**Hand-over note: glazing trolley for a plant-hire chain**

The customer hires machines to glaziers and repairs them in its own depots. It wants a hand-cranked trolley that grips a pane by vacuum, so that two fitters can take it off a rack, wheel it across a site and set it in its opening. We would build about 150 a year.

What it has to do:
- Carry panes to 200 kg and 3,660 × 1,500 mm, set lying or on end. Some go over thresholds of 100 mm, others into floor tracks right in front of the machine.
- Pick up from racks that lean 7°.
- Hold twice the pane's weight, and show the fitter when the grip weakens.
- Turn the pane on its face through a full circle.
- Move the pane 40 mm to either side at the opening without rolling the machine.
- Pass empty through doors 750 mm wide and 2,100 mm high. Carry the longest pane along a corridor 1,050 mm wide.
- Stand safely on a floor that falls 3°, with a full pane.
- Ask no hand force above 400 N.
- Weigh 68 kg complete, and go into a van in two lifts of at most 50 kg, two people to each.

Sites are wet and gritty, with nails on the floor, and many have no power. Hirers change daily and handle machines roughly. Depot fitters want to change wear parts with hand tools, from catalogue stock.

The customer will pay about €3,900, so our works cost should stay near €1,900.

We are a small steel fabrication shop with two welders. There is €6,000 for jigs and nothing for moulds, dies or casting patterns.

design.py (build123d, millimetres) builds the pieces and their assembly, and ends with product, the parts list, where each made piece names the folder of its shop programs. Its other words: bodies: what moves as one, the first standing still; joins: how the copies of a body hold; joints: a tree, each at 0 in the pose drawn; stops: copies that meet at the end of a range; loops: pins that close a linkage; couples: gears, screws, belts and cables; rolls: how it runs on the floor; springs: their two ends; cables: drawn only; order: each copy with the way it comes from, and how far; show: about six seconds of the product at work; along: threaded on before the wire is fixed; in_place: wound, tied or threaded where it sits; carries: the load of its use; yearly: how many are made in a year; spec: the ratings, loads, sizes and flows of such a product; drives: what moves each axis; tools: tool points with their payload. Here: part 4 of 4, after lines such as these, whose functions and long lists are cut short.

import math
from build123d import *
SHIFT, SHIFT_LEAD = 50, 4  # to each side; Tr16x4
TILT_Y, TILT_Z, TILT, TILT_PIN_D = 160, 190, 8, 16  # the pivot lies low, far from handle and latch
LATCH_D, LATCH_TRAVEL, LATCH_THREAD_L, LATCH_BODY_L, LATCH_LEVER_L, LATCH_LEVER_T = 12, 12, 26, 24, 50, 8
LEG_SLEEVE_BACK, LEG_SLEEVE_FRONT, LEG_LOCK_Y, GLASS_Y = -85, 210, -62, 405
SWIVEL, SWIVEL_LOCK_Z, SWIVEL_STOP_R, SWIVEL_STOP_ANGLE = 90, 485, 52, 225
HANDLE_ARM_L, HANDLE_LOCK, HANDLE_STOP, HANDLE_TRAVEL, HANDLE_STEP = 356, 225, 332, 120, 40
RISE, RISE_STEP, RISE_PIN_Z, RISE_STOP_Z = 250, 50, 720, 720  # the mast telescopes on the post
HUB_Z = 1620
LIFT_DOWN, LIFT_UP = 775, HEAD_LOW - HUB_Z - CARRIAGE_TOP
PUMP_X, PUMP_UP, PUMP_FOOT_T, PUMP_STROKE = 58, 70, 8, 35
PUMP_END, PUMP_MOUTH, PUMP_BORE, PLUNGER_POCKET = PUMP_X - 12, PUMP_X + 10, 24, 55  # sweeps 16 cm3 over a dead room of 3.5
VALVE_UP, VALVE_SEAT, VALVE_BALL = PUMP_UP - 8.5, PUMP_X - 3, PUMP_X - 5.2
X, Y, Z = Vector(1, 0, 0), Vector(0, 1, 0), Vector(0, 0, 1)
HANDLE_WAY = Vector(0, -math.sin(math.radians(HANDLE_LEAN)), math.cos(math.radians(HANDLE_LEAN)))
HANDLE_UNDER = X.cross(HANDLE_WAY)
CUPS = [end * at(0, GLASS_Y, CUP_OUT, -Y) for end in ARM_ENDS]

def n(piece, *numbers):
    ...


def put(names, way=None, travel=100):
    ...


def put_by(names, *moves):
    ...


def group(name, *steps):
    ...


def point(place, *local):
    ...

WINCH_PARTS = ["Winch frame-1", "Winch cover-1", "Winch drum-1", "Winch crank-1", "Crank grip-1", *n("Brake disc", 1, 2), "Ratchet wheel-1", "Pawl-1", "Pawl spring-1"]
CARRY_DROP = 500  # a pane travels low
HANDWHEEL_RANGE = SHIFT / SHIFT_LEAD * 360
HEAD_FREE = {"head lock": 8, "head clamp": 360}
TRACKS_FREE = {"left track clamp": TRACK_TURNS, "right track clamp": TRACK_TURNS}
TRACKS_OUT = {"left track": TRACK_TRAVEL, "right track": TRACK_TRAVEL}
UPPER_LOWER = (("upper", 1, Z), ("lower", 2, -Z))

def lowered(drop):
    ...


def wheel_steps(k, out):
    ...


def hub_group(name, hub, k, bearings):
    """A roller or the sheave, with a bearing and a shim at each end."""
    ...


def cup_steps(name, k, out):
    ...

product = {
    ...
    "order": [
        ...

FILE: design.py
        group("chassis", put("Leg sleeve-1"), put("Back plate-1", -Y), put("Front plate-1", Y), put("Left cheek-1", -X), put("Right cheek-1", X), put("Axle boss-1", X), put("Swivel boss-2", -X), put("Plunger boss-1", -X),
              put("Bush 35-1", -X), put("Bush 35-2", X), put("Guide bush-1", -X)),
        put("@chassis", X, 320), put("Track collar-1", X, 80),
        put(n("Screw M5x12", 1, 2), X), put("Guide washer-1", X, 60), put("Screw M6x12-1", X, 60),
        group("leg frame", put("Crossbar-1"), put("Leg-1", -Y), put("Castor beam-1", Z), put("Castor rib-1", Z), put("Stop block-3", Z)),
        group("leg", put("@leg frame"), *[put([f"Castor plate-{k}", f"Castor fork-{k}", f"Castor wheel-{k}"], -Z) for k in (1, 2)], put(n("Bolt M8x20", *range(1, 9)), -Z, 130), put(n("Nut M8", *range(1, 9)), Z)),
        put("@leg", Y, 360),
        group("heel", put("Heel-1"), put("Foot bar-1", -X), put("Heel shoe-1", -Y)),

        put("@heel", -Y), put("Heel washer-1", X), put("Heel shim-1", X), put("Heel pin-1", X), put("Nut M8-9", -X), put(["Plunger body-1", "Plunger pin-1"], -X),
        put("Brake housing-1", -Y), put(n("Button screw M6x16", 1, 2), -Y), *[put_by(f"Nut M6-{k}", Y * 10, X * 60) for k in (3, 4)], put("Brake spring-1", -Y), put("Jaw spring-1", Z),
        group("jaw", put("Jaw knuckle-1"), put("Brake jaw-1", X)),
        put("@jaw", Z), put("Jaw pin-1", -Y), put_by("Thin nut M10-1", Y * 14, X * 40), put("Brake rod-1", Z, 280), put("Brake clip-1", -Y, 50), put("Brake foot-1", -Z, 30),
        group("socket", put("Socket-1"), put("Column plate-1", Z), put("Socket foot-1", -Z)),
        group("column", put("Column-1"), put("@socket", Z, 230), put(n("Tilt lug", 1, 2), Y), put("Tilt boss-1", X), put(n("Damper lug", 1, 2), -Y), put(n("Handle lug", 1, 2), -Y), put("Handle web-1", -Y - Z), put("Swivel boss-1", X),
              put("Bush 40-1", -Z, 350), put("Bush 40-2", Z), put("Bush 16-1", -X), put("Bush 16-2", X),
              *[put([f"Damper tube-{k}", f"Damper rod-{k}"], -Y, 60) for k in (1, 2)], put("Damper spacer-1", -Y, 60), put("Damper dowel-1", X)),
        put("@column", Z, 260),
        put("Tilt washer-1", X), put("Tilt pin-1", X, 130), put("Nut M12-1", -X),
        # The gas springs are pinned at full length with the column leant back; it is then pushed upright for the stop pin
        put("Washer M12-2", -X, 30), put("Damper pin-1", -X, 110), put("Nut M10-3", X, 40), put("Washer M12-1", X), put("Tilt stop pin-1", X, 130), put("Nut M10-13", -X, 40), put(["Latch body-1", "Latch pin-1"], -X, 60),
        *wheel_steps(1, -X), *wheel_steps(2, X),
        group("handle arm", put("Handle foot-1"), put(n("Handle crush tube", 1, 2), X), put("Handle arm-1", HANDLE_WAY), put("Plunger boss-2", HANDLE_UNDER), put("Weld nut M6-1", X)),
        put("@handle arm", -Y), put(n("Bolt M10x65", 1, 2), -X), put(["Handle knob-1", "Nut M10-4"], X),
        group("handlebar", put("Handle slide-1"), put("Handlebar-1", X, 260), put("Handle plug-1", HANDLE_WAY), put("Grip-1", -X, 170), put("Grip-2", X, 170)),
        put("@handlebar", HANDLE_WAY, 300), put("Button screw M6x12-1", X), put(["Plunger body-2", "Plunger pin-2"], HANDLE_UNDER),
        group("spigot", put("Spigot-1"), put("Swivel flange-1", Z)),
        group("post", put("@spigot"), put("Swivel post-1", Z), put("Tie plate-1", -X), put("Tie plate-2", X), put("Winch post-1", Z), put("Winch seat-1", Z), put("Seat gusset-1", -Y)),
        put("@post", Z, 260), put("Swivel stop screw-1", Z), put(["Index plunger body-2", "Index plunger pin-2"], X),
        put(WINCH_PARTS, Z, 300), put(n("Bolt M8x16", 3, 4, 5), -Z, 50), {"put": ["Rope coil-1"], "in_place": "wound"},
        group("arm", put("Index disc-1"), put("Spindle-1", -Y), put(n("Arm rib", 1, 2), Y), put("Cup arm-1", Y), put("Arm plug-1", Z), put("Arm plug-2", -Z)),
        *[hub_group(f"roller {k}", f"Roller-{k}", k, [[f"Inner ring-{end}", f"Outer ring-{end}"] for end in (2 * k - 1, 2 * k)]) for k in (1, 2, 3, 4)],
        group("web", put("Carriage web-1"), put("Weld nut M8-1", Y), put("Rope clevis-1", -Y)),
        group("carriage frame", put("Hub-1"), put("Carriage lock side-1", -X), put("Carriage side-1", X), put("@web", -Y), put("Short plunger boss-1", -X)),
        group("index bracket", put("Index foot-1"), put("Index arm-1", X), put("Index lug-1", X)),
        group("carriage", put("@carriage frame"), put_by("Bush 35-3", -Y * 30, -Z * 140), put("Bush 35-4", Y),
              *[put_by(f"Side pad-{k}", way * 8, Y * 160) for k, way in ((1, X), (2, X), (3, -X), (4, -X))],
              put("Rope eye-1", Z), put(n("Rope washer", 1, 2), -Z, 40), put("Rope pin-1", -Y), put_by("Nut M10-12", Y * 20, Z * 130),
              put("@index bracket", X), put(n("Bolt M8x20", 9, 10), X), put_by("Nut M8-12", -X * 12, Y * 60), put_by("Nut M8-13", -X * 12, Y * 60),
              put("@arm", Y, 130), put_by("Spindle washer-1", -Y * 5, -Z * 140), put_by("Spring pin-4", -Y * 26, -Z * 140),
              put("Button screw M10x20-1", -Y, 150), put(["Index plunger body-1", "Index plunger pin-1"], X),
              put("@roller 1", Z), put("@roller 2", -Z), put("@roller 3", Z, 130), put("@roller 4", -Z), put(n("Roller pin", 1, 2, 3, 4), X), put(n("Nut M10", 7, 8, 9, 10), -X)),
        hub_group("sheave", "Sheave-1", 5, [[f"Sheave inner ring-{end}", f"Sheave outer ring-{end}"] for end in (1, 2)]),
        group("mast tube", put("Mast-1"), put("Stop block-1", -X), put("Stop block-2", X), put(n("Mast crush tube", 1, 2), X), put("Mast weld nut-1", Y), put("Mast cap-1", Z)),
        group("mast", put("@mast tube"), put("@carriage", Z, 700), put("Head plate-1", -X), put("Head plate-2", X), put(n("Bolt M10x75", 1, 2), X), put(n("Nut M10", 5, 6), -X),
              put("@sheave", Z), put("Shim-11", X), put("Roller pin-5", X), put("Nut M10-11", -X), put("Rope keeper-1", Z), put("Rope keeper bolt-1", X), put("Nut M6-5", -X),
              put(["Plunger body-3", "Head plunger pin-1"], -X), put("Head knob-1", -Y)),
        put(["Gas spring tube-1", "Gas spring rod-1"], Z, 220), put("Strut dowel-1", Y), put(n("Strut spacer", 1, 2), Z),  # on a short slave pin, which the pressed pin pushes out
        put("@mast", Z, 780), put("Strut pin-1", Y), put("Button screw M6x12-2", Y), put("Rise pin-1", -X),
        *[step for cup in UPPER_LOWER for step in cup_steps(*cup)],
    ],
    "show": [
        # Set up: wheels and handle out, carriage down, mast up
        {"move": {**TRACKS_FREE, **HEAD_FREE, "handle lock": 8}, "seconds": 0.2},
        {"move": {**TRACKS_OUT, "handle": HANDLE_TRAVEL, **lowered(LIFT_DOWN)}, "seconds": 0.8},
        {"move": {**dict.fromkeys(TRACKS_FREE, 0), "handle lock": 0, "rise pin": 60}, "seconds": 0.2},
        {"move": {"rise": RISE}, "seconds": 0.4},
        {"move": {"rise pin": 0, "tilt latch": LATCH_TRAVEL}, "seconds": 0.2},
        # Take a pane from its rack, and pull it upright while it is low
        {"move": {"tilt": TILT}, "seconds": 0.4},
        *[{"move": {"upper pump": stroke, "lower pump": stroke}, "seconds": 0.2} for stroke in (PUMP_STROKE, 0)],
        {"move": {"tilt": 0}, "seconds": 0.4},
        {"move": {"tilt latch": 0, "swivel lock": 12, **lowered(CARRY_DROP)}, "seconds": 0.4},
        # Carry it edge first, lift and turn it, and line it up with the opening
        {"move": {"swivel": SWIVEL, "roll": 300}, "seconds": 0.7},
        {"move": {"swivel": 0}, "seconds": 0.5},
        {"move": {"swivel lock": 0, "index lock": 12, **lowered(0)}, "seconds": 0.6},
        {"move": {"rotation": 90}, "seconds": 0.6},
        {"move": {"index lock": 0, "handwheel": -HANDWHEEL_RANGE}, "seconds": 0.6},
    ],
    "drives": [],
    # Load chart: 200 kg with the leg out, tilted only while low, and swivelled only with the wheels out; 60 kg with the castor beam flush and 25 kg with the leg right in, unless a foot stays on the bar
    "tools": [{"on": "Cup arm-1", "at": [0, GLASS_Y, HUB_Z], "payload_kg": 200}],
    "carries": [{"on": n("Pad plate", 1, 2), "newtons": 1962}],
    "spec": {
        "grams": 68000,
        "loads": [{"on": "Handlebar-1", "newtons": 700, "way": [0, -1, 0]}, {"on": "Foot bar-1", "newtons": 700, "way": [0, 0, -1]}],  # a level pull that rights a full pane at the drawn height; treading on the heel
        "flows": [{"of": "air", "bar": 0.7, "in": point(cup, PUMP_X, 0, 6), "out": point(cup, PUMP_END - 6, 0, VALVE_UP), "open": {f"{name} pump": PUMP_STROKE}, "bore": 2}
                  for cup, (name, _, _) in zip(CUPS, UPPER_LOWER)],  # from each pad's filter to its pump's barrel
        "work": [{"drive": "crank", "by": "arm", "out": "lift", "travel": LIFT_DOWN + LIFT_UP, "newtons": 1962}, {"drive": "handwheel", "by": "hand", "out": "side shift", "travel": 2 * SHIFT, "newtons": 650}],
    },
}
